**Omni-wheel robot trainer for the bench**

**Who needs it and why**
- Colleges and training centres teach mobile robotics at desks. Students need a robot base whose omni wheels turn in the air while they program it.
- The centre's own technician keeps the units running for years. Wheels, drives and sensors must change with hand tools, without soldering.

**What it does**
- Two driven 100 mm omni wheels, matching the class's floor robots: 100 rpm, 1.6 N m continuous, 6.4 N m at stall. Rotation read to 1° or finer.
- One positioning shaft: 300° travel, 60 rpm, 2 N m peak.
- Senses distance on two sides by two different principles, one covering 10 to 80 cm. Reads a line on a card slid underneath. Has a camera.
- On-board controllers, with two spare motor outputs and ten free signal inputs. Space for small student circuits.
- Drives and wiring stay visible.

**Limits**
- Fits a locker bay 400 × 400 × 300 mm. At most 5 kg.
- Wheels at least 10 mm clear of the desk.

**Power**
- 12 V battery, one-hour lesson. Unplugs for charging in place, without tools.
- One switch cuts everything.
- Both wheels stalled briefly together must not open the supply.

**Abuse and surroundings**
- 50 N knock on any sensor; a wheel held by hand at stall; 10 g when set down hard.
- Dry classroom, 10 to 35 °C.

**Must fit**
- The centres' construction kit: 48 mm pitch, 14 mm holes, each ringed by eight 3.2 mm holes on a 16 mm radius and eight radial slots; M3 screws.

**Volume and supply**
- 1,000 a year.
- We are a teaching-equipment maker with machining, printing, electronics and assembly rooms, and regular suppliers of castings, pressings, plastics, rubber, profiles, sheet work and finishing.

## Design

**1. What the hand does to it**

The wheels carry no robot weight, so the worst load is a student's hand. At stall, 6.4 N m on a 50 mm radius is 128 N at the rim. Sensors take 50 N knocks. Electrically, two motors at 13 A each make 26 A. For 10 mm of clearance, the wheel axes must stand at least 60 mm above the desk.

**2. Get the wheels off the desk without a stand**

The frame itself stands on the desk. It has two 288 mm side channels and two 144 mm cross channels, all 48 mm square with 3 mm walls, in 6061-T6. Motors inside the channels lose: with the axis at mid-height and the 7 mm shaft offset turned up, the wheel centre is only 31 mm high. A separate stand works, but is one more thing to lose.

The motors therefore sit in clamps on top. The near wheel's axis is at 48 + 24 − 7 = 65 mm, which leaves 15 mm under the wheel. The far one is about 1 mm higher.

**3. Two storeys**

On one level, the motors take 73 mm of length, the controllers 100 and 82, the battery beside the student board 54, and the motor plugs 47. That is 356 mm before the switch, end sensor and lead bends. It nearly fills the bay and covers the kit holes.

Instead, a 3 mm clear acrylic deck stands on four 48 mm posts, with drives and battery below and controllers above. The clamps and battery clips both reach 95 mm and the deck's underside is at 96 mm, so 48 mm posts just suffice if the loaded deck sags less than 1 mm, which has still to be worked out. Clear acrylic lets the drives be seen between the cases.

**4. Motors out of line**

Each motor is 107 mm long with its encoder cap. The mounting faces are 214 mm apart, so in-line motors would touch and leave no room for their leads. The motor axes are therefore 36 mm apart along the frame, each clamp using existing kit holes.

**5. Drive and its weak link**

A bought 12 V gearmotor with a 61:1 spur train gives the speed and both torques. We ask for 24 encoder counts per armature turn: 360° / (61 × 24) = 0.25°.

A slit aluminium clamp holds the gearbox. With 1 kN in its M3 screw, friction gives about 2 × 0.15 × 1,000 N × (49/21) × 18.5 mm = 13 N m, less what closing the ring takes.

The wheel hangs on the gearbox's 6 mm shaft. A separate axle in two bearings would be stronger, but adds bearings and a coupling to every drive. We keep the simple shaft, but its limits at stall stay open:
- If the outer roller row is blocked at one point, bending is 128 N × 44 mm / 19 mm³ = 296 MPa. With torsion, the total is about 400 MPa. That needs hardened and tempered C45, to be agreed with the supplier.
- The two M4 set screws, with 2.5 mm points to ISO 4026, bear on the flat 1.25 mm off centre: 6.4 N m / 1.25 mm / 2 = 2.6 kN each.
- The last gear mesh carries 6.4 N m / 8.4 mm = 760 N. On the 10-tooth pinion, that makes about 760 N / (8 mm × 0.6 mm × 0.2) = 790 MPa at the tooth root. C45 can't bear that: this pinion and the two 10-tooth ones before it, at about 630 and 470 MPa, need case-hardened alloy steel, to be agreed likewise.

**6. A wheel that rolls round**

One row of nine rollers leaves gaps about as long as the rollers. Two rows staggered by 20° close the circle to about a quarter of a degree. Each roller's flank is an arc of the wheel's own 100 mm circle.

The treads are TPU on PA6 cores, running on 3 mm steel pins trapped between PA6-GF30 halves. Pegs let the two rows meet only when staggered.

An aluminium hub drives both centre webs by a 12 mm hexagon. At stall, the peak pressure is at least 6.4 N m / (6 × 4.3 mm × (3.5 mm)²/3) = 61 MPa. Set screws straight into plastic would creep loose. Six screws open a wheel for new rollers.

**7. Thirty amperes, one switch**

Stalled motors take 26 A and the electronics up to 4 A, hence a 30 A main fuse. A 6.3 mm tab receptacle bears 15 A, so both poles of the rocker work in parallel. It sits in the positive lead ahead of every load. But if one pole fails, the other takes all 30 A and the fuse allows it: a switch with screw terminals, one pole of which bears 30 A DC, must replace the rocker, on leads that bear it too.

The battery is ten NiMH cells, 12 V and 3 Ah. Its plug lies at the open camera end, with its sockets strapped to the cross channel, so one hand can pull it.

**8. Two controllers**

The motor controller has four channels, each with a 20 A fuse; two are spare. It is separate from the robot controller, so heavy currents stay off the computer's boards and either can be replaced alone. They talk over a twisted CAN pair.

The robot controller stacks an input and output board over a bought computer. Six of its 18 signal columns are used. A blower draws air through the deck. At an estimated 0.7 l/s, 9 W warms it by 9 / (0.0007 × 1.2 × 1,005) = 11 K.

**9. Sensors that see past the wheels**

- The ultrasonic ranger looks out of the near side. Seen from the rim of the nearer transducer, the wheel begins about 35° off the line of sight.
- The 10 to 80 cm infrared ranger looks out of the switch end.
- The line sensor hangs 2.8 mm above the desk, enough for a card.
- The two rangers' flat brackets are 5052-H32, with a yield of about 190 MPa, of which some 160 MPa is guaranteed. The ultrasonic one is the taller and is 4 mm thick. At 3 mm, a knock on the sensor's upper outer edge would make 50 N × 62 mm / 17.4 mm³ = 178 MPa or more between its screw holes; at 4 mm, it makes 178 × (3/4)² = 100 MPa. The infrared one is 3 mm thick and sees 50 N × 50.5 mm / 17.4 mm³ = 145 MPa at the sensor's upper edge.
- The positioning shaft is a bought standard servo on a similar plate.

**10. Leads**

Power leads rise through deck windows or round the deck's end and meet the controllers in plugs. Sensor leads end in 2.54 mm plugs, the camera's in HDMI plugs. Ties hold the bundles.

**Making, at 1,000 a year**
- Channels and angles: extruded, sawn, perforated, anodised. One channel profile serves both lengths.
- End plates: laser-cut, two edges milled to fit the channel, tapped.
- Flat brackets, clips, deck and switch panel: laser-cut, so an outline changes without tooling. Only the clips are bent.
- Motor clamps: milled. Hubs and retainers: turned. Deck posts: hexagon bar, tapped at both ends.
- Wheel halves, roller cores, treads and cases: injection moulded, with draft and even walls. The 36 rollers a unit and the cases' many bosses justify tools.
- Boards: etched and assembled. Motors, servo, computer, sensors, battery, connectors and screws: bought.

**Assembly**
1. Screw end plates into the cross channels, then side channels to them; square the frame.
2. Fit posts, angles, sensors, servo and switch.
3. Fit the clamped motors, screwed from below.
4. Lay in the battery, strap its sockets and press the padded clips down. Fit and plug in the servo's supply board.
5. Build the deck separately, then screw it to the posts.
6. Fit hubs, wheels and retainers; plug in; connect the battery last, then tie the leads.

**Service**
- A wheel comes off with one M5 screw.
- The near motor slides out sideways with its clamp after two screws from below. For the far one, a corner screw of the motor controller must come out first, as its nut hangs in the clamp's way.
- Changing the battery means taking off a clip and cutting the tie on its lead.

**Check against the brief**
- Bay: met; about 320 × 338 × 230 mm, the height set by the camera lead's loop.
- Mass: met by estimate, 4.2 kg.
- Wheel clearance: met, 15 mm at the lower wheel.
- Wheel speed and continuous torque: met by the motor's rating, 100 rpm and 1.6 N m, with 6.4 N m at stall.
- Rotation reading: 1° isn't shown. A count is 0.25° if the supplier confirms the encoder, but the play of the gears between it and the wheel comes on top and must be agreed too.
- Wheel held at stall: open until the steel of the last three pinions is changed, then to be tested; the shaft, the set screws, the last three gear meshes, the wheel's hexagon and the perforated channel top under the motor are the weak spots. A held motor also makes 12 V × 13 A = 156 W of heat, and its 20 A fuse stays whole: the motor controller therefore cuts a channel that is driven while its wheel stands still, after a time that a heating test has still to set.
- Positioning shaft: met by the servo's rating, 300°, 60 rpm and 2 N m peak.
- Sensing and camera: met; ultrasonic on one side, infrared for 10 to 80 cm on another, line sensor and camera fitted.
- Spare outputs and inputs: met, 2 and 12.
- Student circuits: met, 82 × 54 mm breadboard.
- Visibility: partly met; the controllers' cases and the breadboard hide much of the drives from above. Does the buyer accept the view between them and from the sides?
- One-hour lesson: to be tested; 36 Wh allows a mean of 36 W.
- Charging in place: met; the plug ends 13 mm inside the deck's edge and pulls out by hand.
- One switch: missed. The rocker cuts everything, but is too weak once one of its poles has failed. Still to be worked out are a type that bears 30 A DC on one pole, its cut-out in the panel, its screw terminals, and the path and joints of the heavier leads.
- Both wheels stalled: to be tested; 30 A equals the fuse rating and is ten times the battery's capacity figure, so the voltage will sag.
- 50 N knock: brackets met for a knock on the sensor's axis, worst 50 N × 44 mm / 17.4 mm³ = 126 MPa at the infrared ranger. A knock on the upper outer edge makes 100 MPa or more at the ultrasonic ranger, and 145 MPa or more at the infrared one, not far below the guaranteed value: its bracket must become 4 mm thick too, which brings that to 82 MPa. The knock is to be tested, as are the acrylic deck under the camera and the bought sensors.
- 10 g: battery clips met; sideways, with the pads' squeeze, (58 N × 31 mm + 27 N × 11 mm) / 22 mm³ = 95 MPa, against 160 MPa guaranteed; whole unit to be tested.
- 35 °C room: to be tested.
- Kit pattern: met; channels and angles have the kit's 14 mm holes, 3.2 mm holes on a 16 mm radius and slots, the channels at 48 mm pitch.
- Repair without soldering: met; our spare drives and sensors come with plugs on their leads.
- Also open: about 30 mm of battery lead lies ahead of the fuse. It runs in a second insulating sleeve, right into the fuse holder, as no fuse ends a short there. Does the buyer agree to that, or must the pack hold its own fuse?

**Open points**

All holding up the release:
- switch with screw terminals and leads for 30 A, not yet in the model that follows
- the time of the stall cut-off, from the heating test
- the buyer's answers on visibility and the unfused lead
- the gearmotor's steels, encoder and play, with its supplier
- the thicker infrared bracket and 12 mm screws for its stem, not yet in the model
- the loaded deck's sag, and longer posts if it reaches 1 mm

design.py (build123d, millimetres) builds the pieces and their assembly, and ends with product, the parts list, where each made piece names the folder of its shop programs. Its other words: bodies: what moves as one, the first standing still; joins: how the copies of a body hold; joints: a tree, each at 0 in the pose drawn; stops: copies that meet at the end of a range; couples: gears, screws, belts and cables; cables: drawn only; order: each copy with the way it comes from, and how far; show: about six seconds of the product at work; yearly: how many are made in a year; spec: the ratings, loads, sizes and flows of such a product; drives: what moves each axis. Part 1 of 3:

FILE: design.py
"""Bench trainer for mobile robotics: a channel frame, two omni wheels that hang clear of the bench, a servo, rangers, and a clear deck with the controllers."""
import math

from build123d import *


X, Y, Z = Vector(1, 0, 0), Vector(0, 1, 0), Vector(0, 0, 1)
ON = (Align.CENTER, Align.CENTER, Align.MIN)
UNDER = (Align.CENTER, Align.CENTER, Align.MAX)
CUT = Mode.SUBTRACT

# Channel system
PITCH = 48
HALF = PITCH / 2
WALL = 3
BEND_OUT, BEND_IN = 1.5, 0.4
SIDE_LENGTH, CROSS_LENGTH = 6 * PITCH, 3 * PITCH
FRAME_WIDTH = CROSS_LENGTH + 2 * PITCH
BIG_HOLE, MID_HOLE, SMALL_HOLE = 14, 8, 3.2
RAY_FROM, RAY_TO = 11, 16
RAY_ANGLES = [45 * k for k in range(8)]
DOT_ANGLES = [22.5 + 45 * k for k in range(8)]
DOT_LONG, DOT_SHORT = RAY_TO * math.cos(math.radians(22.5)), RAY_TO * math.sin(math.radians(22.5))
ROW_NEAR, ROW_FAR = 8, 16
END_SLOT = 4
RAY_SCREW = 12
CORNER = 2
M3_CLEAR, M3_THREAD, M3_DRILL = 3.4, 8.5, 11
END_PLATE, END_PLATE_CHAMFER = (41.8, 41, 8), 1
END_PLATE_SCREW = 10
ANGLE_LONG, ANGLE_SHORT, ANGLE_WIDTH = 45, 42, 41.5
ANGLE_MARGIN = 21
POST_FLATS, DECK_POST = 6, 48
DECK_POSTS = [(x, FRAME_WIDTH / 2 + side * (FRAME_WIDTH / 2 - HALF + DOT_LONG)) for x in (HALF - DOT_SHORT, SIDE_LENGTH - END_SLOT) for side in (-1, 1)]

# Deck and what stands on it
DECK_Z = PITCH + DECK_POST
DECK_THICK, DECK_HOLE = 3, 3.8
DECK_TOP = DECK_Z + DECK_THICK
DECK_SIZE, DECK_CORNER, DECK_MIDDLE = (290, 238), 5, (145, 120)
DECK_WINDOWS = [(66, 34, 30, 24), (66, 73, 30, 24), (216, 17, 28, 12), (156, 133, 30, 36), (226, 80, 24, 10)]
DECK_NOTCH = (188, 18, 28)
DECK_HATCH = (202.5, 115.5, 37, 42)  # under the controller's air inlet and memory card
BREADBOARD, BREADBOARD_AT = (82, 54, 9), (144, 41)

# Wheel drives
NEAR_WHEEL_X, FAR_WHEEL_X = 3 * PITCH, 2.25 * PITCH  # the wheels are not in line: each clamp takes its own holes
MOTOR_D, MOTOR_Z, MOTOR_INSET, FAR_INSET = 37, PITCH + HALF, 8, 18
FAR_MOTOR_TURN, WHEEL_TURNS = 30, {"near": 0, "far": -7}  # the motor in its clamp, and each wheel on its motor
SHAFT_D, SHAFT_PLAY, SHAFT_FLAT, SHAFT_OFFSET, SHAFT_OUT = 6, 0.03, 2.5, 7, 30
GEARBOX_LENGTH, CAN_LENGTH, CAN_D, CAP_LENGTH = 30, 57, 36, 20
STAGES = [(0.6, 28, 10, -13, -5), (0.5, 29, 10, -18.5, -13.5), (0.4, 30, 10, -22.5, -19), (0.4, 30, 12, -26, -23)]  # module, wheel, pinion, from, to; 61:1, output first
GEAR_PIN_D, GEAR_RING = 2, 8.4
CLAMP_WIDTH, CLAMP_R, CLAMP_LUG, CLAMP_LUG_TOP, CLAMP_SCREW, CLAMP_SLIT, CLAMP_ROOT = 16, 23, 32, 6, 28, 1.5, 3.5
CLAMP_BORE, CLAMP_LEAD_IN, CLAMP_THREAD, CLAMP_DRILL = MOTOR_D + 0.1, 0.5, 6, 7.5
WHEEL_STANDOFF = 42
WHEEL_D, ROLLERS, ROW_GAP = 100, 9, 20
ROLLER_D, ROLLER_LENGTH, ROLLER_EDGE = 19.5, 18.8, 1
ROLLER_RING = (WHEEL_D - ROLLER_D) / 2
CORE_LENGTH, CORE_D, CORE_END_D, CORE_BORE, CORE_MOUTH = 19.4, 10, 9, 3.2, 3.4
PIN_D, PIN_LENGTH = 3, 26
SPOKE_R, SPOKE_THICK, POCKET_WIDTH, POCKET_FLOOR, POCKET_CORNER = 45.5, 7, 19.8, 30, 2.4
DISH_R, DISH_DEPTH, WHEEL_BORE = 28.2, 1, 27
BOLT_RING, BOLT_HOLE, NUT_POCKET, NUT_FLOOR = 23.5, 4.3, 7.2, 2
WHEEL_BOLTS = [15, 45, 135, 165, 255, 285]
WHEEL_WEB, WEB_ROOT, HUB_HEX, HUB_HEX_PLAY, HEX_LEAD_IN = 3, 1.2, 12, 0.25, 0.3
PEGS, PEG_HEIGHT, PEG_PLAY = 3, 2.5, 0.15
FACE_PEG_D, FACE_PEG_RING, CORE_PEG_D, CORE_PEG_RING = 2.5, 38, 3, BOLT_RING + 1
HUB_STEPS = [(15, 6), (18, 14), (22, 9)]  # diameter and length, from the motor outward
HUB_LENGTH = sum(length for _, length in HUB_STEPS)
HUB_SPIGOT, HUB_BORE_DEPTH, HUB_SET_SCREWS, HUB_CHAMFER = 5.7, 21, (9.5, 16.5), 0.5
RETAINER_D, RETAINER_THICK, RETAINER_HOLE = 22, 4, 5.5

# Servo, rangers, line sensor, switch, battery
SERVO_X, SERVO_Z = SIDE_LENGTH - HALF, PITCH + HALF
SERVO_BODY, SERVO_SHIFT, SERVO_PROUD, SERVO_EAR = (40, 20, 38), 10, 7, 2.5  # standard-size servo
SERVO_HOLES = [(-SERVO_SHIFT + dx, dy) for dx in (-24, 24) for dy in (-5, 5)]  # 48 x 10 centres
HORN_ARM, HORN_ANGLE, HORN_AT = 18, -45, 10
SERVO_PLATE = [(-18, -19), (20, -19), (20, 61), (-39, 61), (-39, 35), (-18, 35)]
SERVO_PLATE_SCREWS = [(dx, dy) for dx in (-DOT_SHORT, DOT_SHORT) for dy in (-DOT_LONG, DOT_LONG)]
SONAR_X, SONAR_RISE, SONAR_EYE, SONAR_SPAN, SONAR_GAP, SONAR_THICK = PITCH, 52, 16, 26, 3, 4
SONAR_HOLES = [(-20.5, -8), (20.5, 8)]
SONAR_PLATE = [(-16, -10), (16, -10), (16, 36), (24, 36), (24, 64), (-24, 64), (-24, 36), (-16, 36)]
SONAR_WINDOW = (30, 12, 10)
RANGER_RISE, RANGER_SPAN, RANGER_EAR = 44, 37, 1.5
RANGER_PLATE = [(-16, -10), (16, -10), (16, 36), (25, 36), (25, 53), (-25, 53), (-25, 36), (-16, 36)]
RANGER_WINDOW = (33, 12, 6)
LINE_X = 4.5 * PITCH
LINE_FOOT_Z = HALF + DOT_SHORT - (ANGLE_SHORT - ANGLE_MARGIN)
PANEL_SIZE, PANEL_THICK, ROCKER_HOLE = (136, 40), 3, (30, 22)  # KCD4 rocker cut-out
PANEL_Z = PITCH + ANGLE_SHORT - ANGLE_MARGIN
ROCKER_PIVOT, ROCKER_THROW = 4, 20
BATTERY_AT, CELL_D, CELL_HEIGHT = (4.5 * PITCH, FRAME_WIDTH - HALF), 23.2, 43  # sub-C cells in their sleeve
CLIP_WIDTH, CLIP_THICK, CLIP_BEND, CLIP_LIP, CLIP_SETTING = 40, 2, 2, 20, 2  # the slots set the pad's squeeze
PAD, PAD_SQUEEZE = (CLIP_WIDTH - 4, 15, 3), 1
CLIP_RISE = HALF + CELL_HEIGHT + PAD[2] - PAD_SQUEEZE
CLIP_SCREWS, CLIP_ROSETTE = [(side * DOT_SHORT, DOT_LONG) for side in (-1, 1)], 40
CLIP_ARM, CLIP_STOP = (33, 60), 2.5 * CELL_D + 0.5  # an arm along the pack, bent round its end
MAIN_FUSE, MAIN_FUSE_LEADS = (20, 12, 26), 14
MAIN_FUSE_EAR, MAIN_FUSE_EYE, MAIN_FUSE_SCREW = (10, 2.5), 7, (-38, 38)  # its ear, the eye's drop under the body, and the eye's place on the clip
BATTERY_PLUG_AT, SOCKET_STRAP_X = (236, 168), 255.6  # within reach of the open camera end
STRAP, LEAD_STRAP_AT, LEAD_STRAP_SPAN = (2.5, 1), (4 * PITCH, HALF - (ROW_NEAR + ROW_FAR) / 2), 6  # ties through the channels' holes
TAB, TAB_ROOT, TAB_GRID, RECEPTACLE = (0.8, 6.3, 9), 20, (12, 11), 21  # 6.3 mm tabs
SPLICE, SPLICE_ENTRY = (7.6, 27), 7
MAIN_WIRE, MOTOR_WIRE, SUPPLY_WIRE, SIGNAL_WIRE, FAN_WIRE, CAMERA_LEAD = 3.6, 3, 2.4, 1.3, 1, 4
SLEEVED_WIRE = MAIN_WIRE + 0.8  # the battery's lead ahead of the main fuse, in its second sleeve

# Cases and boards
CASE_WALL, CASE_CORNER, DRAFT, SHUT_DRAFT = 2, 3, 1, 3
TAPPING_BOSS, TAPPING_PILOT = 6.4, (2.3, 2)  # for a 2.9 tapping thread: the pilot at its mouth and its floor
PCB, LINE_SPACER, BOARD_SPACER = 1.6, 3, 6
POLE, POLE_BODY, POLE_NOSE, POLE_TAIL, POLE_LEAD, POLE_ENTRY = 7.9, 16.6, 8, 3, 3, 6
STRIP, JUMPER = 2.54, 14  # 2.54 mm pin headers and their plugs
TERMINAL = 8.5
VH_BASE, VH_PLUG, VH_PITCH, VH_SIDE, VH_LEAD = 3.2, 13, 3.96, 3.7, 1.7  # JST VH
VH_BEND, PIN_TAIL = 4, 3.4  # a side-entry socket's pins turn down behind its base, and through the board
PH_BODY, PH_MATED, PH_PITCH, PH_WALL, PH_ENTRY = (5.9, 4.5, 6), 8, 2, 0.5, 2  # JST PH
MC_BODY, MC_BEND, MC_PITCH, MC_LEAD = (8.4, 7.25, 9.2), 8, 3.5, 1.2  # pluggable terminal MC 1.5, side entry
MC_NOSE, MC_GRIP, MC_ENTRY = (7, 5, 6.5), (7.8, 7.75, 15.4), 4

DRIVER_AT, DRIVER_SIZE, DRIVER_BASE, DRIVER_COVER = (63, 154), (100, 138), 12, 13
DRIVER_SEAM = DECK_TOP + DRIVER_BASE
DRIVER_BOARD = (94, 132)
DRIVER_SCREWS = [(dx, dy) for dx in (-42, 42) for dy in (-62, 62)]
DRIVER_BOSS, DRIVER_SPOTFACE = 7.6, 1
DRIVER_RESTS = [(-7.5, -53.5), (-39, -30), (30, -38), (0, 54)]
DRIVER_CLOSERS, DRIVER_WELL, DRIVER_SEAT = [(-39, 14), (39, 14)], 6.2, -PCB - CASE_WALL  # two screws from below keep it shut off the deck
DRIVER_LID = (0, 15, 61, 72)
MOTOR_PORTS = [(side, y) for side in (-1, 1) for y in (32, -12)]
PORT_PROUD = 7
ENCODER_PORTS = [(side * 35, y) for side in (-1, 1) for y in (46, 3)]
LIMIT_PORT_X = 41.5
FUSES = [(-21 + 9 * k, -44) for k in range(4)]
FUSE_HOLDER, FUSE_SPAN, FUSE_ROWS, FUSE_LEAD = 7.4, 9.92, 3.4, 1.8  # Keystone 3568
INLET = (2, -61.5)
OUTLETS = [(19, -60), (31, -60)]
CAN_PORT, USB_PORT_Y = (42.5, -29), -46
USB_WIDTH, USB_BELOW, USB_ABOVE = 13, 3.5, 6.2  # room about the seam for a micro-B plug's body of 10.6 x 8.5
LAMP_PORTS = [(10.5, 62), (21.5, 62)]
DRIVER_LAMPS = [(-1, 62), (41, -52), (27, 15)]
BUS_LAMPS, SUPPLY_LAMPS, BOOT_BUTTON = [(-8, 62.5), (-5.3, 62.5)], [(-16, -60), (-13.3, -60), (-10, -61)], (35, -51)

BRAIN_AT, BRAIN_SIZE, BRAIN_BASE, BRAIN_COVER = (211, 151.5), (66, 125), 19, 18
BRAIN_SEAM = DECK_TOP + BRAIN_BASE
BRAIN_EARS, BRAIN_EAR = [(dx, dy) for dx in (-37, 37) for dy in (-56, 56)], (8, 4)
TONGUE, TONGUE_PLAY = (0.9, 1.2), 0.15  # on the base's rim, in a rebate of the cover
PI_SIZE, PI_Y, PI_LIFT, PI_SPACER = (56, 85, 1.4), 17.5, 5, 12  # Raspberry Pi 4
PI_HOLES = [(dx, PI_Y - 10 + dy) for dx in (-24.5, 24.5) for dy in (-29, 29)]  # 49 x 58 centres
PI_PORTS = [(19, 14.5, 16), (1, 14.5, 16), (-17.75, 16, 13.5)]  # USB 2, USB 3, Ethernet: place, width, height
PI_JACKS = [(1, 6.5, 3), (14.5, 6.5, 3), (29, 6, 6)]  # two HDMI, audio: place, width, height
HDMI_WINDOW, AUDIO_WINDOW = (27, 9), (9.5, 10.4)  # for the bodies of two micro-HDMI plugs, and of a 3.5 mm plug
CARD, CARD_OUT, CARD_SOCKET, CARD_WINDOW = (11, 15, 0.8), 2.5, (12.4, 12, 1.4), (-29, 16, 24)  # microSD, and the floor's window under it: place, width, length
STUD_FLATS, STUD_THREAD, STUD_TAP = 5, (2.9, 8), 7  # the stack's spacers
FAN, FAN_AT, FAN_LIFT, FAN_EAR = (30, 30, 7), (-15, -44.5), 7, 2
FAN_EYE, FAN_INLET, FAN_SCREWS, FAN_SOCKET = (-1.5, -1.5), 19, [(-12, 12), (12, -12)], (26, -38.5)
VENT, VENTS = (2.2, 9), [(37.5 + 4 * k, -8.5) for k in range(6)]
PI_GPIO, GPIO_SOCKET = (-24.5, PI_Y - 10), 8.5
PI_CHIP_AT, PI_CHIP, HEAT_SINK = (-4.5, 4), (15, 15, 2.4), (14, 14, 6)
RIBBON_AT, RIBBON = (16.5, 21.5), (16, 0.3)
IO_LIFT = PI_LIFT + PI_SIZE[2] + PI_SPACER
IO_BOARD, IO_BOARD_Y = (60, 99), -10
IO_RESTS = [(3, -56), (24, -56)]
IO_HEADER, IO_COLUMNS = (4, -54.5), 18
IO_INLET = (-25, -34)
IO_CAN = (31.5, 28)  # the mouth of its socket
IO_LAMPS = [(0, 34.5), (7, 34.5)]
IO_SIDE_PORTS = [(-32, 22), (-1, 28)]  # place, width

ADC_AT, ADC_BOARD = (199, 44), (19, 38)
ADC_HOLES = [(5.5, -15), (5.5, 15)]
ADC_HEADERS = [(-6, 12), (-6, 0.5), (-2.5, 0.5)]
POWER_AT, POWER_BOARD = (SIDE_LENGTH - HALF, FRAME_WIDTH / 2), (40, 56)
POWER_HOLES = [(dx, dy) for dx in (-ROW_FAR, ROW_FAR) for dy in (-HALF, HALF)]
POWER_INLET, POWER_HEADER, POWER_PULSE = (0, 22), (-5.5, -24), (5.5, -24)

CAMERA_X, CAMERA_BACK, CAMERA_SIZE = 252, 32, (39.5, 34.5, 33)
CAMERA_Z = DECK_TOP + ANGLE_LONG - ANGLE_MARGIN
CAMERA_WALL, LENS_D, LENS_OUT, CAMERA_BOARD_AT, CAMERA_JACK = 2, 15, 6, 25, 10
CAMERA_ROOT, CAMERA_ROOM_CORNER = CAMERA_WALL / 2, 1.6  # inside radii, under the front and between the walls
CAMERA_SCREWS = [(dx, dy) for dx in (-10.5, 10.5) for dy in (-6.25, 6.25)]
HDMI_SHELL, HDMI_GRIP = (14, 4.5, 9), (20, 10.5, 27)  # HDMI type A
MINI_SHELL, MINI_GRIP = (10.4, 2.4, 7.5), (14, 8, 23)  # HDMI type C
CAMERA_MOUTH = CAMERA_SIZE[1] / 2 - CAMERA_WALL - 0.6
ADAPTER_REACH, ADAPTER_RISE, ADAPTER_TILT, ADAPTER_TURN = 26, 9.6, 7, -7


def polar(radius, angle):
    return radius * math.cos(math.radians(angle)), radius * math.sin(math.radians(angle))


def rosette(rays=RAY_ANGLES, dots=DOT_ANGLES):
    """The system's hole pattern: a bearing hole, radial slots and screw holes."""
    with BuildSketch() as sketch:
        Circle(BIG_HOLE / 2)
        for angle in rays:
            SlotCenterPoint(polar((RAY_FROM + RAY_TO) / 2, angle), polar(RAY_TO, angle), SMALL_HOLE)
        with Locations([polar(RAY_TO, angle) for angle in dots]):
            Circle(SMALL_HOLE / 2)
    return sketch.sketch


def channel_holes(length):
    """One face of a channel: rosettes, the rows between them, and cross slots at the ends."""
    pattern = rosette()
    with BuildSketch() as sketch:
        with Locations([(HALF + x, 0) for x in range(0, length, PITCH)]):
            add(pattern)
        with Locations([(x, 0) for x in range(PITCH, length, PITCH)]):
            Circle(MID_HOLE / 2)
            with Locations([(0, side * y) for side in (-1, 1) for y in (ROW_NEAR, ROW_FAR)]):
                Circle(SMALL_HOLE / 2)
        with Locations([(x, side * (ROW_NEAR + ROW_FAR) / 2) for x in (END_SLOT, length - END_SLOT) for side in (-1, 1)]):
            SlotCenterToCenter(ROW_FAR - ROW_NEAR, SMALL_HOLE, rotation=90)
    return sketch.sketch


def rounded(corners):
    """An outline through (x, y, radius) corners."""
    with BuildSketch() as sketch:
        Polygon([c[:2] for c in corners], align=None)
        for x, y, radius in corners:
            if radius:
                fillet(sketch.vertices().sort_by_distance((x, y, 0))[0], radius)
    return sketch.sketch


def drafted(width, length, corner, start, height, at=(0, 0), draft=DRAFT):
    """A block that narrows away from z = start, as a mould wants it."""
    with BuildPart() as block:
        with BuildSketch(Plane.XY.offset(start)), Locations(at):
            RectangleRounded(width, length, corner) if corner else Rectangle(width, length)
        extrude(amount=abs(height), dir=(0, 0, math.copysign(1, height)), taper=draft)
    return block.part


# ---------------------------------------------------------------- frame

CHANNEL_SECTION = [(-HALF, 0, 0), (WALL - HALF, 0, 0), (WALL - HALF, PITCH - WALL, BEND_IN), (HALF - WALL, PITCH - WALL, BEND_IN), (HALF - WALL, 0, 0), (HALF, 0, 0), (HALF, PITCH, BEND_OUT), (-HALF, PITCH, BEND_OUT)]
ANGLE_SECTION = [(0, 0, BEND_OUT), (ANGLE_LONG, 0, 0), (ANGLE_LONG, WALL, 0), (WALL, WALL, BEND_IN), (WALL, ANGLE_SHORT, 0), (0, ANGLE_SHORT, 0)]


def channel(length):
    section, holes = rounded(CHANNEL_SECTION), channel_holes(length)
    with BuildPart() as part:
        extrude(Plane.YZ * section, length, dir=X)
        extrude(Plane.XY.offset(PITCH) * holes, WALL, dir=-Z, mode=CUT, clean=False)
        extrude(Plane((0, -HALF, HALF), X, -Y) * holes, PITCH, dir=Y, mode=CUT, clean=False)
    return part.part


def make_side_channel():
    return channel(SIDE_LENGTH)


def make_cross_channel():
    return channel(CROSS_LENGTH)


def make_end_plate():
    width, height, thick = END_PLATE
    with BuildPart() as part:
        with BuildSketch() as sketch:
            Rectangle(width, height)
            chamfer(sketch.vertices(), END_PLATE_CHAMFER)
            Circle(BIG_HOLE / 2, mode=CUT)
            with GridLocations(2 * END_PLATE_SCREW, 2 * END_PLATE_SCREW, 2, 2):
                Circle(3 / 2, mode=CUT)  # M3
        extrude(amount=thick)
        with Locations([Plane((side * width / 2, y, END_SLOT), z_dir=side * X) for side in (-1, 1) for y in (-ROW_FAR, ROW_FAR)]):
            Cylinder(3 / 2, M3_THREAD, align=UNDER, mode=CUT)  # M3
            Cylinder(2.5 / 2, M3_DRILL, align=UNDER, mode=CUT)
    return part.part


def make_angle():
    section, holes = rounded(ANGLE_SECTION), rosette()
    with BuildPart() as part:
        extrude(Plane.XZ * section, ANGLE_WIDTH / 2, both=True)
        extrude(Pos(ANGLE_LONG - ANGLE_MARGIN, 0) * holes, WALL, dir=Z, mode=CUT)
        extrude(Plane((0, 0, ANGLE_SHORT - ANGLE_MARGIN), Y, X) * holes, WALL, dir=X, mode=CUT)
    return part.part


def make_deck_post():
    with BuildPart() as part:
        with BuildSketch():
            RegularPolygon(POST_FLATS / 2, 6, major_radius=False)
        extrude(amount=DECK_POST)
        with Locations(Plane.XY.offset(DECK_POST), Plane.YX):
            Cylinder(3 / 2, M3_THREAD, align=UNDER, mode=CUT)  # M3
            Cylinder(2.5 / 2, M3_DRILL, align=UNDER, mode=CUT)
    return part.part


def stem_holes():
    """The upper half of a rosette and two screw holes, on a sensor bracket's stem."""
    pattern = rosette(RAY_ANGLES[1:4], DOT_ANGLES[1:3])
    with BuildSketch() as sketch:
        add(pattern)
        with GridLocations(2 * RAY_SCREW, 0, 2, 1):
            Circle(SMALL_HOLE / 2)
    return sketch.sketch


def make_sonar_bracket():
    outline, holes = rounded([(*c, CORNER) for c in SONAR_PLATE]), stem_holes()
    with BuildPart() as part:
        with BuildSketch():
            add(outline)
            add(holes, mode=CUT)
            with Locations((0, SONAR_WINDOW[0])):
                RectangleRounded(*SONAR_WINDOW[1:], CORNER / 2, mode=CUT)
            with Locations((0, SONAR_RISE)):
                with GridLocations(SONAR_SPAN, 0, 2, 1):
                    Circle(SONAR_EYE / 2 + 0.4, mode=CUT)
                with Locations(SONAR_HOLES):
                    Circle(2 / 2, mode=CUT)  # M2
        extrude(amount=SONAR_THICK)
    return part.part


def make_ranger_bracket():
    outline, holes = rounded([(*c, CORNER) for c in RANGER_PLATE]), stem_holes()
    with BuildPart() as part:
        with BuildSketch():
            add(outline)
            add(holes, mode=CUT)
            with Locations((0, RANGER_WINDOW[0])):
                RectangleRounded(*RANGER_WINDOW[1:], CORNER, mode=CUT)
            with Locations((0, RANGER_RISE)), GridLocations(RANGER_SPAN, 0, 2, 1):
                Circle(M3_CLEAR / 2, mode=CUT)
        extrude(amount=WALL)
    return part.part


def make_servo_plate():
    outline = rounded([(*c, CORNER) for c in SERVO_PLATE])
    with BuildPart() as part:
        with BuildSketch():
            add(outline)
            Circle(BIG_HOLE / 2, mode=CUT)
            with Locations(SERVO_PLATE_SCREWS + [polar(RAY_FROM, angle) for angle in RAY_ANGLES[::2]]):
                Circle(M3_CLEAR / 2, mode=CUT)
            with Locations((RAY_TO, 0)), GridLocations(0, ROW_NEAR + ROW_FAR - 2, 1, 2):
                SlotCenterToCenter(ROW_FAR - ROW_NEAR, SMALL_HOLE, rotation=90, mode=CUT)
            with Locations((0, SERVO_Z - HALF)):
                with Locations((-SERVO_SHIFT, 0)):
                    RectangleRounded(SERVO_BODY[0] + 0.6, SERVO_BODY[1] + 0.6, CORNER / 2, mode=CUT)
                with Locations(SERVO_HOLES):
                    Circle(M3_CLEAR / 2, mode=CUT)
        extrude(amount=WALL)
    return part.part


def clip_holes():
    """Two setting slots, a rosette without the level rays, which would weaken the upright, and the fuse holder's hole."""
    pattern = rosette([angle for angle in RAY_ANGLES if angle % 180])
    with BuildSketch() as sketch:
        with Locations(CLIP_SCREWS):
            SlotCenterToCenter(CLIP_SETTING, M3_CLEAR, rotation=90)
        with Locations((0, CLIP_ROSETTE)):
            add(pattern)
        with Locations(MAIN_FUSE_SCREW):
            Circle(M3_CLEAR / 2)
    return sketch.sketch


def clip_section(reach):
    """A leg that turns up into a lip, whose inner face lies at this reach."""
    outer = reach + CLIP_THICK
    return rounded([(0, 0, 0), (outer, 0, CLIP_BEND + CLIP_THICK), (outer, CLIP_LIP, 0), (reach, CLIP_LIP, 0), (reach, CLIP_THICK, CLIP_BEND), (0, CLIP_THICK, 0)])


def make_battery_clip():
    """An upright on the channel's flange (z = 0 outside, y = 0 at the flange's middle), a lip over the pack, and a stop at its end; the two clips stop it both ways."""
    upright, arm, holes = clip_section(CLIP_RISE), clip_section(CLIP_STOP), clip_holes()
    with BuildPart() as part:
        extrude(Plane.YZ * upright, CLIP_WIDTH / 2, both=True)
        extrude(Plane((0, CLIP_ARM[0], 0), -X, Y) * arm, CLIP_ARM[1] - CLIP_ARM[0], dir=Y)
        fillet([e for e in part.edges().filter_by(lambda e: abs(e.length - CLIP_THICK) < 0.01) if e.center().Y < 0.01 or e.center().Z > CLIP_LIP - 0.01], CORNER)
        extrude(holes, CLIP_THICK, dir=Z, mode=CUT)
    return part.part


def make_switch_panel():
    with BuildPart() as part:
        with BuildSketch():
            SlotOverall(*PANEL_SIZE)
            RectangleRounded(*ROCKER_HOLE, 0.5, mode=CUT)
            with GridLocations(2 * PITCH, 0, 2, 1):
                Circle(BIG_HOLE / 2, mode=CUT)
                with PolarLocations(RAY_TO - 1, 4):
                    Circle(M3_CLEAR / 2, mode=CUT)
        extrude(amount=PANEL_THICK)
    return part.part


def shifted(points, by):
    return [(x + by[0], y + by[1]) for x, y in points]


CAMERA_FOOT_SCREWS = [(CAMERA_X + dx, CAMERA_BACK + ANGLE_SHORT - ANGLE_MARGIN + dy) for dx in (-DOT_LONG, DOT_LONG) for dy in (-DOT_SHORT, DOT_SHORT)]


def make_deck():
    notch_y, notch_width, notch_depth = DECK_NOTCH
    with BuildPart() as part:
        with BuildSketch() as sketch:
            with Locations(DECK_MIDDLE):
                RectangleRounded(*DECK_SIZE, DECK_CORNER)
            with Locations((0, notch_y)):
                RectangleRounded(2 * notch_depth, notch_width, DECK_CORNER - 2, mode=CUT)
            fillet([v for v in sketch.vertices() if abs(v.X) < 0.01 and abs(v.Y - notch_y) < notch_width], DECK_CORNER - 2)
            for x, y, width, length in (*DECK_WINDOWS, DECK_HATCH):
                with Locations((x, y)):
                    RectangleRounded(width, length, CORNER, mode=CUT)
            with Locations(DECK_POSTS + shifted(DRIVER_SCREWS, DRIVER_AT) + shifted(BRAIN_EARS, BRAIN_AT) + shifted(ADC_HOLES, ADC_AT) + CAMERA_FOOT_SCREWS):
                Circle(DECK_HOLE / 2, mode=CUT)
        extrude(amount=DECK_THICK)
    return part.part


# ---------------------------------------------------------------- wheel drive


def clamp_outline():
    with BuildSketch() as sketch:
        Circle(CLAMP_R)
        Rectangle(2 * CLAMP_R, HALF, align=(Align.CENTER, Align.MAX))
        with Locations((-CLAMP_LUG, -HALF)):
            Rectangle(CLAMP_LUG, HALF + CLAMP_LUG_TOP, align=(Align.MIN, Align.MIN))
        fillet([v for v in sketch.vertices() if v.X == -CLAMP_LUG or v.Y == -HALF], CORNER / 2)
        fillet(sketch.vertices().sort_by_distance((-CLAMP_R, CLAMP_LUG_TOP, 0))[0], CLAMP_ROOT)
    return sketch.sketch


def make_motor_clamp():
    outline = clamp_outline()
    with BuildPart() as part:
        extrude(outline, CLAMP_WIDTH / 2, both=True)
        Cylinder(CLAMP_BORE / 2, CLAMP_WIDTH, mode=CUT)
        chamfer(part.edges().filter_by(GeomType.CIRCLE).filter_by(lambda e: e.is_closed), CLAMP_LEAD_IN)
        Box(CLAMP_LUG, CLAMP_SLIT, CLAMP_WIDTH, align=(Align.MAX, Align.CENTER, Align.CENTER), mode=CUT)
        with Locations(Plane((-CLAMP_SCREW, 0, 0), z_dir=Y)):
            Cylinder(M3_CLEAR / 2, CLAMP_LUG_TOP, align=ON, mode=CUT)
            Cylinder(3 / 2, M3_DRILL, align=UNDER, mode=CUT)  # M3
            Cylinder(2.5 / 2, M3_DRILL + 3, align=UNDER, mode=CUT)
        with Locations([Plane((side * RAY_SCREW, -HALF, 0), z_dir=Y) for side in (-1, 1)]):
            Cylinder(3 / 2, CLAMP_THREAD, align=ON, mode=CUT)  # M3, blind
            Cylinder(2.5 / 2, CLAMP_DRILL, align=ON, mode=CUT)
    return part.part


def hub_profile():
    """(radius, z) along the hub's chamfered steps."""
    points, z = [], 0
    for diameter, length in HUB_STEPS:
        points += [(diameter / 2 - HUB_CHAMFER, z), (diameter / 2, z + HUB_CHAMFER), (diameter / 2, z + length)]
        z += length
    return points


def make_hub():
    """From the motor end (z = 0) outward; the hexagon drives the wheel."""
    with BuildPart() as part:
        with BuildSketch(Plane.XZ):
            Polygon([(0, 0), *hub_profile(), (0, HUB_LENGTH)], align=None)
        revolve(axis=Axis.Z)
        with BuildSketch(Plane.XY.offset(HUB_LENGTH)):
            RegularPolygon(HUB_HEX / 2, 6, major_radius=False, rotation=30)
        extrude(amount=HUB_SPIGOT)
        chamfer(part.edges().group_by(Axis.Z)[-1], HUB_CHAMFER)
        Cylinder(SHAFT_D / 2, HUB_BORE_DEPTH, align=ON, mode=CUT)
        Cone(SHAFT_D / 2 + HUB_CHAMFER, SHAFT_D / 2, HUB_CHAMFER, align=ON, mode=CUT)
        Cylinder(5 / 2, HUB_LENGTH + HUB_SPIGOT, align=ON, mode=CUT)  # M5
        with Locations([Plane((0, 0, z), z_dir=Y) for z in HUB_SET_SCREWS]):
            Cylinder(4 / 2, HUB_STEPS[1][0] / 2, align=ON, mode=CUT)  # M4
    return part.part


def make_retainer():
    with BuildPart() as part:
        Cylinder(RETAINER_D / 2, RETAINER_THICK, align=ON)
        chamfer(part.edges().filter_by(GeomType.CIRCLE), HUB_CHAMFER)
        Hole(RETAINER_HOLE / 2)
    return part.part


SPOKE_ANGLES = [360 / ROLLERS * k for k in range(ROLLERS)]
ROLLER_ANGLES = [angle + 180 / ROLLERS for angle in SPOKE_ANGLES]
BOLT_ANGLES = [15 + 30 * k for k in range(12)]


def pin_seats():
    with BuildPart() as seats, PolarLocations(ROLLER_RING, ROLLERS, 180 / ROLLERS):
        Cylinder(PIN_D / 2, PIN_LENGTH + 0.4, rotation=(90, 0, 0))
    return seats.part


def spider():
    """What both kinds of wheel half share: nine spokes between the roller pockets, with half seats for the pins at z = 0."""
    seats, flare = pin_seats(), SPOKE_THICK * math.tan(math.radians(DRAFT))
    with BuildPart() as part:
        with BuildSketch():
            RegularPolygon(SPOKE_R, ROLLERS, major_radius=False, rotation=180 / ROLLERS)
        extrude(amount=SPOKE_THICK, taper=DRAFT)
        with BuildSketch(Plane.XY.offset(SPOKE_THICK)), PolarLocations(POCKET_FLOOR - flare, ROLLERS, 180 / ROLLERS):
            RectangleRounded(SPOKE_R, POCKET_WIDTH + 2 * flare, POCKET_CORNER + flare, align=(Align.MIN, Align.CENTER))
        extrude(amount=-SPOKE_THICK, taper=DRAFT, mode=CUT)
        fillet([e for e in part.edges().group_by(Axis.Z)[-1] if math.hypot(e.center().X, e.center().Y) > SPOKE_R - 1], 1.2)
        add(seats, mode=CUT)
    return part.part


def spoke_panel(inset):
    """The triangle inside a spoke's flanks."""
    half = math.radians(180 / ROLLERS)
    tip, base = (POCKET_WIDTH / 2 + inset) / math.sin(half), SPOKE_R - inset - 0.5
    return [(tip, 0), (base, -(base - tip) * math.tan(half)), (base, (base - tip) * math.tan(half))]


def face_coring():
    """The groove that keeps the wheel face's walls even, and the seats for the core's pegs."""
    with BuildPart() as groove:
        with BuildSketch(Plane.XZ), Locations((WHEEL_BORE / 2 + 3.2, 0)):
            Trapezoid(2.4, SPOKE_THICK - DISH_DEPTH - 2, 88, align=(Align.CENTER, Align.MIN))
        revolve(axis=Axis.Z)
        with PolarLocations(FACE_PEG_RING, PEGS):
            Cone((FACE_PEG_D + PEG_PLAY) / 2, (FACE_PEG_D + PEG_PLAY) / 2 - 0.05, PEG_HEIGHT + 1, align=ON)
    return groove.part


def make_wheel_face():
    body, coring, dish = spider(), face_coring(), SPOKE_THICK - DISH_DEPTH
    with BuildPart() as part:
        add(body)
        with Locations((0, 0, dish)):
            Cone(DISH_R - DISH_DEPTH / 2, DISH_R, DISH_DEPTH, align=ON, mode=CUT)
        Cone(WHEEL_BORE / 2 - 0.15, WHEEL_BORE / 2, dish, align=ON, mode=CUT)
        with BuildSketch(Plane.XY.offset(dish)), PolarLocations(BOLT_RING, len(BOLT_ANGLES), BOLT_ANGLES[0]):
            RegularPolygon(NUT_POCKET / 2 + 0.1, 6, major_radius=False, rotation=30)
        extrude(amount=NUT_FLOOR - dish, taper=DRAFT, mode=CUT)
        with PolarLocations(BOLT_RING, len(BOLT_ANGLES), BOLT_ANGLES[0]):
            Cylinder(BOLT_HOLE / 2, NUT_FLOOR, align=ON, mode=CUT)
        with BuildSketch(Plane.XY.offset(SPOKE_THICK)), PolarLocations(0.001, ROLLERS):
            Polygon(spoke_panel(1.6), align=None)
        extrude(amount=-DISH_DEPTH, taper=DRAFT, mode=CUT)
        add(coring, mode=CUT)
    return part.part


def peg(diameter):
    with BuildPart() as part:
        Cone(diameter / 2, diameter / 2 - PEG_HEIGHT * math.tan(math.radians(DRAFT)), PEG_HEIGHT, align=ON)
        chamfer(part.edges().group_by(Axis.Z)[-1], HEX_LEAD_IN)
    return part.part


def drive_hexagon(wider=0):
    with BuildSketch() as sketch:
        RegularPolygon((HUB_HEX + HUB_HEX_PLAY) / 2 + wider, 6, major_radius=False, rotation=30)
    return sketch.sketch


def core_hollows():
    """The wheel core's bore, hexagon, bolt holes and coring, all open toward z = 0."""
    middle, hexagon, mouth = ROW_GAP / 2, drive_hexagon(), drive_hexagon(HEX_LEAD_IN)
    with BuildPart() as hollows:
        Cone(WHEEL_BORE / 2, WHEEL_BORE / 2 - 0.15, middle - WHEEL_WEB, align=ON)
        fillet(hollows.edges().group_by(Axis.Z)[-1], WEB_ROOT)
        extrude(Plane.XY.offset(middle - WHEEL_WEB) * hexagon, WHEEL_WEB - HEX_LEAD_IN, dir=Z)
        extrude(Plane.XY.offset(middle - WHEEL_WEB) * mouth, HEX_LEAD_IN, dir=Z, taper=45)
        with PolarLocations(BOLT_RING, len(BOLT_ANGLES), BOLT_ANGLES[0]):
            Cone(BOLT_HOLE / 2 + 0.2, BOLT_HOLE / 2, middle, align=ON)
        with PolarLocations(CORE_PEG_RING, len(BOLT_ANGLES)):
            Cone(2.1, 1.9, middle - WHEEL_WEB, align=ON)
        with PolarLocations(POCKET_FLOOR - 1, ROLLERS):
            Cone(1.35, 1.2, SPOKE_THICK - 2, align=ON)
        with BuildSketch(Plane.XZ), Locations((WHEEL_BORE / 2 + 3.9, 0)):
            Trapezoid(3.6, middle - WHEEL_WEB, 88, align=(Align.CENTER, Align.MIN))
        revolve(axis=Axis.Z)
    return hollows.part


def make_wheel_core():
    """The inner half of a roller disc, with the web that the hub drives; pegs locate its face, and enter its twin only with the rollers staggered."""
    body, hollows, middle, mouth = spider(), core_hollows(), ROW_GAP / 2, drive_hexagon(HEX_LEAD_IN)
    face_peg, core_peg = peg(FACE_PEG_D), peg(CORE_PEG_D)
    with BuildPart() as part:
        add(body)
        with Locations((0, 0, SPOKE_THICK)):
            Cone(DISH_R, DISH_R - 0.2, middle - SPOKE_THICK, align=ON)
        add(hollows, mode=CUT)
        extrude(Plane.XY.offset(middle) * mouth, HEX_LEAD_IN, dir=-Z, taper=45, mode=CUT)
        with PolarLocations(FACE_PEG_RING, PEGS):
            add(face_peg, rotation=(180, 0, 0))
        with Locations((0, 0, middle)):
            with PolarLocations(CORE_PEG_RING, PEGS):
                add(core_peg)
            with PolarLocations(CORE_PEG_RING, PEGS, 180 / PEGS):
                Cone((CORE_PEG_D + PEG_PLAY) / 2 - 0.05, (CORE_PEG_D + PEG_PLAY) / 2, WHEEL_WEB, align=UNDER, mode=CUT)
        with BuildSketch(Plane.XY.offset(SPOKE_THICK)), PolarLocations(0.001, ROLLERS):
            Polygon(spoke_panel(1.6), align=None)
        extrude(amount=-3.5, taper=DRAFT, mode=CUT)
    return part.part


def core_profile(bore, mouth):
    return [(bore / 2, 0), (mouth / 2, -CORE_LENGTH / 2), (CORE_END_D / 2, -CORE_LENGTH / 2), (CORE_D / 2, 0), (CORE_END_D / 2, CORE_LENGTH / 2), (mouth / 2, CORE_LENGTH / 2)]


def make_roller_core():
    with BuildPart() as part:
        with BuildSketch(Plane.XZ):
            Polygon(core_profile(CORE_BORE, CORE_MOUTH), align=None)
        revolve(axis=Axis.Z)
    return part.part


def make_roller_tread():
    """A barrel whose flank is an arc of the wheel's own circle."""
    end = math.sqrt((WHEEL_D / 2) ** 2 - (ROLLER_LENGTH / 2) ** 2) - ROLLER_RING
    with BuildPart() as part:
        with BuildSketch(Plane.XZ) as sketch:
            with BuildLine():
                ThreePointArc((end, -ROLLER_LENGTH / 2), (ROLLER_D / 2, 0), (end, ROLLER_LENGTH / 2))
                Polyline((end, ROLLER_LENGTH / 2), (0, ROLLER_LENGTH / 2), (0, -ROLLER_LENGTH / 2), (end, -ROLLER_LENGTH / 2))
            make_face()
            fillet(sketch.vertices().group_by(Axis.X)[-1], ROLLER_EDGE)
            Polygon(core_profile(0, 0)[1:], align=None, mode=CUT)
        revolve(axis=Axis.Z)
    return part.part


# ---------------------------------------------------------------- gearmotor (bought; z = 0 at its face, the shaft toward +z

GEARBOX_FRONT, GEARBOX_REAR, ROTOR_SHAFT = 4, 3, 3.17
CAN_END = -GEARBOX_LENGTH - CAN_LENGTH


def gear_axes():
    """Where the five shafts of the spur train stand, from the output back to the armature."""
    axes, radius, angle = [(0, -SHAFT_OFFSET)], SHAFT_OFFSET, -90
    for module, wheel, pinion, *_ in STAGES[:-1]:
        apart = module * (wheel + pinion) / 2
        angle += math.degrees(math.acos((radius**2 + GEAR_RING**2 - apart**2) / (2 * radius * GEAR_RING)))
        radius = GEAR_RING
        axes.append(polar(radius, angle))
    return axes + [(0, 0)]


def gear_turns(output):
    """How each shaft is turned so that its pinion meshes with the wheel before it."""
    axes, turns = gear_axes(), [output]
    for (_, wheel, pinion, *_), a, b in zip(STAGES, axes, axes[1:]):
        line = math.degrees(math.atan2(b[1] - a[1], b[0] - a[0]))
        turns.append(line + 180 - (180 - wheel * (line - turns[-1])) / pinion)
    return turns


def teeth(module, count):
    """An involute outline, 20 degrees, with a tooth on +x; the wheels' tips are shortened to clear the small pinions."""
    pitch = module * count / 2
    base, root, tip = pitch * math.cos(math.radians(20)), pitch - 1.2 * module, pitch + module * (1 if count < 17 else 0.7)
    involute = lambda r: math.tan(a := math.acos(min(base / r, 1))) - a
    radii = [root] + [max(base, root) + (tip - max(base, root)) * k / 3 for k in range(base < root, 4)]
    flank = [(r, math.degrees((math.pi / 2 - 0.06) / count + involute(pitch) - involute(r))) for r in radii]
    tooth = [(r, -a) for r, a in flank] + flank[::-1]
    return [polar(r, 360 * k / count + a) for k in range(count) for r, a in tooth]


def make_gearbox():
    axes = gear_axes()
    with BuildPart() as part:
        Cylinder(MOTOR_D / 2, GEARBOX_LENGTH, align=UNDER)
        chamfer(part.edges().group_by(Axis.Z)[-1], 0.5)
        with Locations((0, 0, -GEARBOX_FRONT)):
            Cylinder(MOTOR_D / 2 - 2, GEARBOX_LENGTH - GEARBOX_FRONT - GEARBOX_REAR, align=UNDER, mode=CUT)
        for axis, lower, upper in zip(axes[1:], STAGES[1:], STAGES):
            with Locations((*axis, GEARBOX_REAR - GEARBOX_LENGTH)):
                Cylinder(GEAR_PIN_D / 2, GEARBOX_LENGTH - GEARBOX_FRONT - GEARBOX_REAR, align=ON)
                Cylinder(1.5, lower[3] - 0.1 + GEARBOX_LENGTH - GEARBOX_REAR, align=ON)
            with Locations((*axis, -GEARBOX_FRONT)):
                Cylinder(1.5, -GEARBOX_FRONT - upper[4] - 0.1, align=UNDER)
        with Locations(axes[0]):
            Cylinder(6, 6, align=ON)
            Cylinder(4, 12, mode=CUT)
        with Locations((*axes[0], GEARBOX_REAR - GEARBOX_LENGTH)):
            Cylinder(1.53, 2.2, align=UNDER, mode=CUT)
        with Locations((0, 0, -GEARBOX_LENGTH)):
            Cylinder(3.2, GEARBOX_REAR, align=ON, mode=CUT)
        with PolarLocations(31 / 2, 6):
            Cylinder(3 / 2, GEARBOX_FRONT - 0.5, align=UNDER, mode=CUT)
    return part.part


def make_output_bush():
    with BuildPart() as part:
        with Locations((0, 0, -GEARBOX_FRONT)):
            Cylinder(4, GEARBOX_FRONT + 6, align=ON)
            Cylinder(5, 0.9, align=UNDER)
        Hole(SHAFT_D / 2 + 0.01)
    return part.part


def make_output_shaft():
    module, count, _, start, end = STAGES[0]
    with BuildPart() as part:
        with BuildSketch(Plane.XY.offset(start)):
            Polygon(teeth(module, count), align=None)
        extrude(amount=end - start)
        with Locations((0, 0, end)):
            Cylinder((SHAFT_D - SHAFT_PLAY) / 2, SHAFT_OUT - end, align=ON)
        chamfer(part.edges().group_by(Axis.Z)[-1], 0.5)
        with Locations((0, 0, start)):
            Cylinder(2, start + GEARBOX_LENGTH - GEARBOX_REAR - 0.1, align=UNDER)
            Cylinder(1.5, start + GEARBOX_LENGTH - 1, align=UNDER)
        with Locations((0, SHAFT_FLAT, MOTOR_INSET)):
            Box(SHAFT_D, 1, SHAFT_OUT, align=(Align.CENTER, Align.MIN, Align.MIN), mode=CUT)  # 6 mm D shaft
    return part.part


def compound_gear(stage):
    (module, count, _, start, end), (fine, _, pinion, _, top) = STAGES[stage], STAGES[stage - 1]
    with BuildPart() as part:
        with BuildSketch(Plane.XY.offset(start)):
            Polygon(teeth(module, count), align=None)
        extrude(amount=end - start)
        with BuildSketch(Plane.XY.offset(end)):
            Polygon(teeth(fine, pinion), align=None)
        extrude(amount=top - end)
        Cylinder(GEAR_PIN_D / 2 + 0.025, GEARBOX_LENGTH, align=UNDER, mode=CUT)
    return part.part


def make_motor_can():
    with BuildPart() as part:
        with Locations((0, 0, CAN_END)):
            Cylinder(CAN_D / 2, CAN_LENGTH, align=ON)
            Cylinder(ROTOR_SHAFT / 2 + 0.025, CAN_LENGTH, align=ON, mode=CUT)
        with Locations((0, 0, CAN_END + 2.5)):
            Cylinder(CAN_D / 2 - 1.2, CAN_LENGTH - 5, align=ON, mode=CUT)
    return part.part


def make_field_magnet():
    with BuildPart() as part:
        with BuildSketch(Plane.XZ), Locations((12, CAN_END + 17)):
            Rectangle(CAN_D / 2 - 1.2 - 12, 32, align=(Align.MIN, Align.MIN))
        revolve(axis=Axis.Z, revolution_arc=130)
    return part.part


def make_brush():
    with BuildPart() as part:
        with Locations((4.05, 0, CAN_END + 2.5)):
            Box(8, 4, 6, align=(Align.MIN, Align.CENTER, Align.MIN))
    return part.part


def make_armature():
    module, _, count, start, end = STAGES[-1]
    with BuildPart() as part:
        with BuildSketch(Plane.XY.offset(CAN_END + 18)):
            Circle(11.5)
            with PolarLocations(11.5, 5):
                Rectangle(4, 2, mode=CUT)
        extrude(amount=30)
        for diameter, z, length in ((19, 14, 38), (8, 2.6, 12), (6, 50, CAN_LENGTH - 52.6), (ROTOR_SHAFT, -9, CAN_LENGTH + 14)):  # winding, commutator, collar, shaft
            with Locations((0, 0, CAN_END + z)):
                Cylinder(diameter / 2, length, align=ON)
        with Locations((0, 0, CAN_END - 9)):
            Cylinder(7, 3, align=ON)  # encoder magnet
        with BuildSketch(Plane.XY.offset(start)):
            Polygon(teeth(module, count), align=None)
        extrude(amount=end - start)
    return part.part


def make_encoder_board():
    with BuildPart() as part:
        with Locations((0, 0, CAN_END - 2)):
            Cylinder(16, PCB, align=UNDER)
            Cylinder(3, PCB, align=UNDER, mode=CUT)
            with PolarLocations(12, 2):
                Cylinder(1.5, 2, align=ON)  # motor terminals
        with Locations((0, 0, CAN_END - 2 - PCB)):
            with PolarLocations(8.5, 2, 225, 180):
                Box(1.5, 4, 5, align=UNDER)  # Hall sensors
            with Locations((0, 11.5)):
                Box(14, 4.5, 6, align=UNDER)
    return part.part


def make_encoder_cap():
    with BuildPart() as part:
        with Locations((0, 0, CAN_END)):
            Cylinder(CAN_D / 2, CAP_LENGTH, align=UNDER)
            fillet(part.edges().group_by(Axis.Z)[0], 4)
            Cylinder(CAN_D / 2 - 1.5, CAP_LENGTH - 2.5, align=UNDER, mode=CUT)
        with BuildSketch(Plane.XY.offset(CAN_END - CAP_LENGTH)), Locations((0, 10)):
            SlotOverall(17, 7)
        extrude(amount=4, mode=CUT)
    return part.part


# ---------------------------------------------------------------- controller cases (z = 0 at the seam)


def outside(size, height):
    return drafted(*size, CASE_CORNER, 0, height)


def room(size, height):
    block = drafted(size[0] - 2 * CASE_WALL, size[1] - 2 * CASE_WALL, CASE_CORNER - CASE_WALL + 0.2, 0, height - math.copysign(CASE_WALL, height))
    with BuildPart() as hollow:
        add(block)
        fillet(hollow.edges().group_by(Axis.Z)[-1 if height > 0 else 0], CASE_WALL * 0.3)
    return hollow.part


def shell(size, height):
    block, hollow = outside(size, height), room(size, height)
    with BuildPart() as part:
        add(block)
        fillet(part.edges().group_by(Axis.Z)[-1 if height > 0 else 0], 1)
        add(hollow, mode=CUT)
    return part.part


def side_notch(size, side, at, width, height):
    return drafted(4 * CASE_WALL, width, 0, 0, height, (side * size[0] / 2, at), SHUT_DRAFT)


def end_notch(size, side, at, width, height):
    return drafted(width, 4 * CASE_WALL, 0, 0, height, (at, side * size[1] / 2), SHUT_DRAFT)


def pillar(diameter, start, height):
    """A boss that narrows from its root at z = start."""
    with BuildPart() as part:
        with BuildSketch(Plane.XY.offset(start)):
            Circle(diameter / 2)
        extrude(amount=abs(height), dir=(0, 0, math.copysign(1, height)), taper=DRAFT)
    return part.part


def usb_notch(height):
    return side_notch(DRIVER_SIZE, 1, USB_PORT_Y, USB_WIDTH, height)


def driver_wells():
    """The room for the closing screws' heads."""
    with BuildPart() as wells, Locations([(x, y, -DRIVER_BASE) for x, y in DRIVER_CLOSERS]):
        Cone(DRIVER_WELL / 2 + 0.15, DRIVER_WELL / 2, DRIVER_BASE + DRIVER_SEAT, align=ON)
    return wells.part


def make_driver_base():
    body, floor, notch, wells = shell(DRIVER_SIZE, -DRIVER_BASE), CASE_WALL - DRIVER_BASE, usb_notch(-USB_BELOW), driver_wells()
    boss, rest, tower = (pillar(diameter, floor, -floor - PCB) for diameter in (DRIVER_BOSS, 3, DRIVER_WELL + 3.2))
    with BuildPart() as part:
        add(body)
        with Locations(DRIVER_CLOSERS):
            add(tower)
            Cylinder(SMALL_HOLE / 2, DRIVER_BASE, align=UNDER, mode=CUT)
        add([notch, wells], mode=CUT)
        with Locations(DRIVER_SCREWS):
            add(boss)
            Cylinder(M3_CLEAR / 2, DRIVER_BASE, align=UNDER, mode=CUT)
        with Locations(DRIVER_RESTS):
            add(rest)
    return part.part


def driver_notches():
    return [side_notch(DRIVER_SIZE, side, y, 2 * POLE + 1.5, POLE + 0.4) for side, y in MOTOR_PORTS] + [usb_notch(USB_ABOVE)]


def driver_lid(inside):
    """The raised panel over the bridges, or the room under it."""
    x, y, width, length = DRIVER_LID
    wall = CASE_WALL if inside else 0
    return drafted(width - 2 * wall, length - 2 * wall, 1, DRIVER_COVER - wall, 1, (x, y), SHUT_DRAFT)

def make_driver_cover():
    body, ceiling = shell(DRIVER_SIZE, DRIVER_COVER), DRIVER_COVER - CASE_WALL
    boss, closer, lid, hollow, notches = pillar(DRIVER_BOSS, ceiling, -ceiling), pillar(TAPPING_BOSS, ceiling, -ceiling), driver_lid(False), driver_lid(True), driver_notches()
    windows = [((math.copysign((abs(x) + LIMIT_PORT_X) / 2, x), y), 11, 11.2) for x, y in ENCODER_PORTS] + [(at, 4.6, 12) for at in FUSES] + [(at, 9, 10.5) for at in OUTLETS]
    windows += [(at, 9, 4) for at in LAMP_PORTS] + [(CAN_PORT, 7.5, 7.5), (INLET, 2 * POLE + 0.8, POLE + 0.7)]
    with BuildPart() as part:
        add([body, lid])
        add([hollow, *notches], mode=CUT)
        with Locations(DRIVER_SCREWS):
            add(boss)
            Cone(M3_CLEAR / 2 + 0.15, M3_CLEAR / 2, ceiling, align=ON, mode=CUT)
            Cylinder(M3_CLEAR / 2, DRIVER_COVER, align=ON, mode=CUT)
        with Locations(DRIVER_CLOSERS):
            add(closer)
            Cone(TAPPING_PILOT[0] / 2, TAPPING_PILOT[1] / 2, ceiling, align=ON, mode=CUT)
        with BuildSketch(Plane.XY.offset(DRIVER_COVER)), Locations(DRIVER_SCREWS):
            Circle(3)
        extrude(amount=-DRIVER_SPOTFACE, mode=CUT)
        with BuildSketch(Plane.XY.offset(ceiling)):
            for at, width, length in windows:
                with Locations(at):
                    RectangleRounded(width, length, 0.5)
            with Locations(DRIVER_LAMPS):
                Circle(1.5)
            with Locations(BUS_LAMPS + SUPPLY_LAMPS):
                Circle(0.8)
            with Locations(BOOT_BUTTON):
                Circle(1)
        extrude(amount=CASE_WALL + 1, mode=CUT)
    return part.part


PI_TOP = PI_LIFT + PI_SIZE[2] - BRAIN_BASE
IO_Z = IO_LIFT - BRAIN_BASE
IO_TOP = IO_Z + PCB
BRAIN_WAIST = BRAIN_EAR[1] - BRAIN_BASE
BRAIN_SEAT = 3  # under the heads of the four stack screws
FAN_Z = FAN_LIFT - BRAIN_BASE
CARD_EDGE = PI_Y - PI_SIZE[1] / 2


def brain_base_notches():
    return [end_notch(BRAIN_SIZE, 1, x, width + 1.8, PI_TOP - 0.3) for x, width, _ in PI_PORTS]


def brain_jacks(depth=CASE_WALL + 3):
    """The openings for the computer's side sockets, and the air's outlet, which a slide forms."""
    (first, _, hdmi), (second, *_), (audio_y, _, audio) = PI_JACKS
    with BuildPart() as part:
        with BuildSketch(Plane.YZ.offset(BRAIN_SIZE[0] / 2 - CASE_WALL - 1)):
            with Locations(((first + second) / 2, PI_TOP + hdmi / 2)):
                RectangleRounded(*HDMI_WINDOW, CORNER)
            with Locations((audio_y, PI_TOP + audio / 2)):
                RectangleRounded(*AUDIO_WINDOW, CORNER)
            with Locations(VENTS):
                SlotOverall(VENT[1], VENT[0], rotation=90)
        extrude(amount=depth)
    return part.part


def brain_rim(width, height):
    """The case's room at the seam, widened into its wall."""
    return drafted(*(size - 2 * (CASE_WALL - width) for size in BRAIN_SIZE), CASE_CORNER - CASE_WALL + 0.2 + width, 0, height)


def brain_tongue():
    """It locates the cover, and stops short of the cover's notches."""
    rim, gaps = brain_rim(*TONGUE), [notch.bounding_box() for notch in brain_cover_notches()]
    with BuildPart() as tongue:
        add(rim)
        with BuildSketch():
            RectangleRounded(*(size - 2 * CASE_WALL for size in BRAIN_SIZE), CASE_CORNER - CASE_WALL + 0.2)
            for gap in gaps:
                with Locations((gap.center().X, gap.center().Y)):
                    Rectangle(gap.size.X + 2, gap.size.Y + 2)
        extrude(amount=TONGUE[1], mode=CUT)
    return tongue.part


def brain_rebate():
    return brain_rim(*(size + TONGUE_PLAY for size in TONGUE))


def make_brain_base():
    """It is widest at the top of its ears, where the mould parts."""
    floor, waist = CASE_WALL - BRAIN_BASE, [size - 2 * BRAIN_WAIST * math.tan(math.radians(DRAFT)) for size in BRAIN_SIZE]
    body = [drafted(*waist, CASE_CORNER + 0.25, BRAIN_WAIST, height) for height in (-BRAIN_WAIST, -BRAIN_EAR[1])]
    well, rest, notches, jacks = pillar(8.6, floor, PI_LIFT - CASE_WALL - 0.5), pillar(3.5, floor, IO_Z - floor), brain_base_notches(), brain_jacks()
    hollow, tongue, (ear, ear_thick), (card_y, *card_window) = room(BRAIN_SIZE, -BRAIN_BASE), brain_tongue(), BRAIN_EAR, CARD_WINDOW
    collar, fan_boss, eye = pillar(FAN_INLET + 2.6, floor, FAN_Z - floor), pillar(4.8, floor, FAN_Z - floor), shifted([FAN_EYE], FAN_AT)[0]
    with BuildPart() as part:
        add(body)
        with BuildSketch(Plane.XY.offset(BRAIN_WAIST)):
            for x, y in BRAIN_EARS:
                SlotCenterPoint((x - math.copysign(1, x), y), (x, y), ear)
                with Locations((x - math.copysign(2.5, x), y)):
                    Rectangle(5, ear)
        extrude(amount=-ear_thick, taper=DRAFT)
        add([hollow, jacks, *notches], mode=CUT)
        add(tongue)
        with Locations(eye):
            add(collar)
        with Locations((*eye, floor)):
            Cone(FAN_INLET / 2, FAN_INLET / 2 + 0.1, FAN_Z - floor, align=ON, mode=CUT)
        with BuildSketch(Plane.XY.offset(floor)):
            with Locations(eye):
                Circle(FAN_INLET / 2 - 0.5)
                with PolarLocations(0, 2, 0, 180):
                    Rectangle(FAN_INLET, 1.6, mode=CUT)  # finger guard
            with Locations((0, card_y)):
                RectangleRounded(*card_window, 4)
        extrude(amount=-CASE_WALL, mode=CUT)
        with Locations(shifted(FAN_SCREWS, FAN_AT)):
            add(fan_boss)
        with Locations([(x, y, floor) for x, y in shifted(FAN_SCREWS, FAN_AT)]):
            Cone(1.6 / 2, 1.75 / 2, FAN_Z - floor, align=ON, mode=CUT)
        with Locations(IO_RESTS):
            add(rest)
        with Locations(PI_HOLES):
            add(well)
        with Locations([(x, y, -BRAIN_BASE) for x, y in PI_HOLES]):
            Cylinder(3, PI_LIFT, align=ON)
            Cone(2.6, 2.5, BRAIN_SEAT, align=ON, mode=CUT)
            Cylinder(2.8 / 2, PI_LIFT, align=ON, mode=CUT)
        with Locations([(x, y, -BRAIN_BASE) for x, y in BRAIN_EARS]):
            Cylinder(M3_CLEAR / 2, ear_thick, align=ON, mode=CUT)
    return part.part


def brain_cover_notches():
    ports = [end_notch(BRAIN_SIZE, 1, x, width + 1.8, PI_TOP + height + 0.6) for x, width, height in PI_PORTS]
    sides = [side_notch(BRAIN_SIZE, 1, y, width, 12) for y, width in IO_SIDE_PORTS] + [side_notch(BRAIN_SIZE, 1, IO_CAN[1], MC_BODY[0] + 2, IO_TOP + MC_BODY[1] + 1)]
    return ports + sides + [end_notch(BRAIN_SIZE, -1, IO_HEADER[0], IO_COLUMNS * STRIP + 3, 14), side_notch(BRAIN_SIZE, -1, IO_INLET[1] + 3, 17, 12)]


def make_brain_cover():
    body, ceiling = shell(BRAIN_SIZE, BRAIN_COVER), BRAIN_COVER - CASE_WALL
    boss, rebate, notches = pillar(TAPPING_BOSS, ceiling, IO_TOP - ceiling), brain_rebate(), brain_cover_notches()
    with BuildPart() as part:
        add(body)
        add([rebate, *notches], mode=CUT)
        with Locations(PI_HOLES):
            add(boss)
        with Locations([(x, y, IO_TOP) for x, y in PI_HOLES]):
            Cone(TAPPING_PILOT[0] / 2, TAPPING_PILOT[1] / 2, ceiling - IO_TOP, align=ON, mode=CUT)
        with BuildSketch(Plane.XY.offset(ceiling)):
            with Locations(RIBBON_AT):
                RectangleRounded(RIBBON[0] + 3, 3, 1)
            with Locations((RIBBON_AT[0] - 7, -11.5)):
                RectangleRounded(RIBBON[0] + 3, 10, 1)  # for a display ribbon
            with Locations(IO_LAMPS):
                RectangleRounded(4, 5, 0.5)
        extrude(amount=CASE_WALL, mode=CUT)
    return part.part
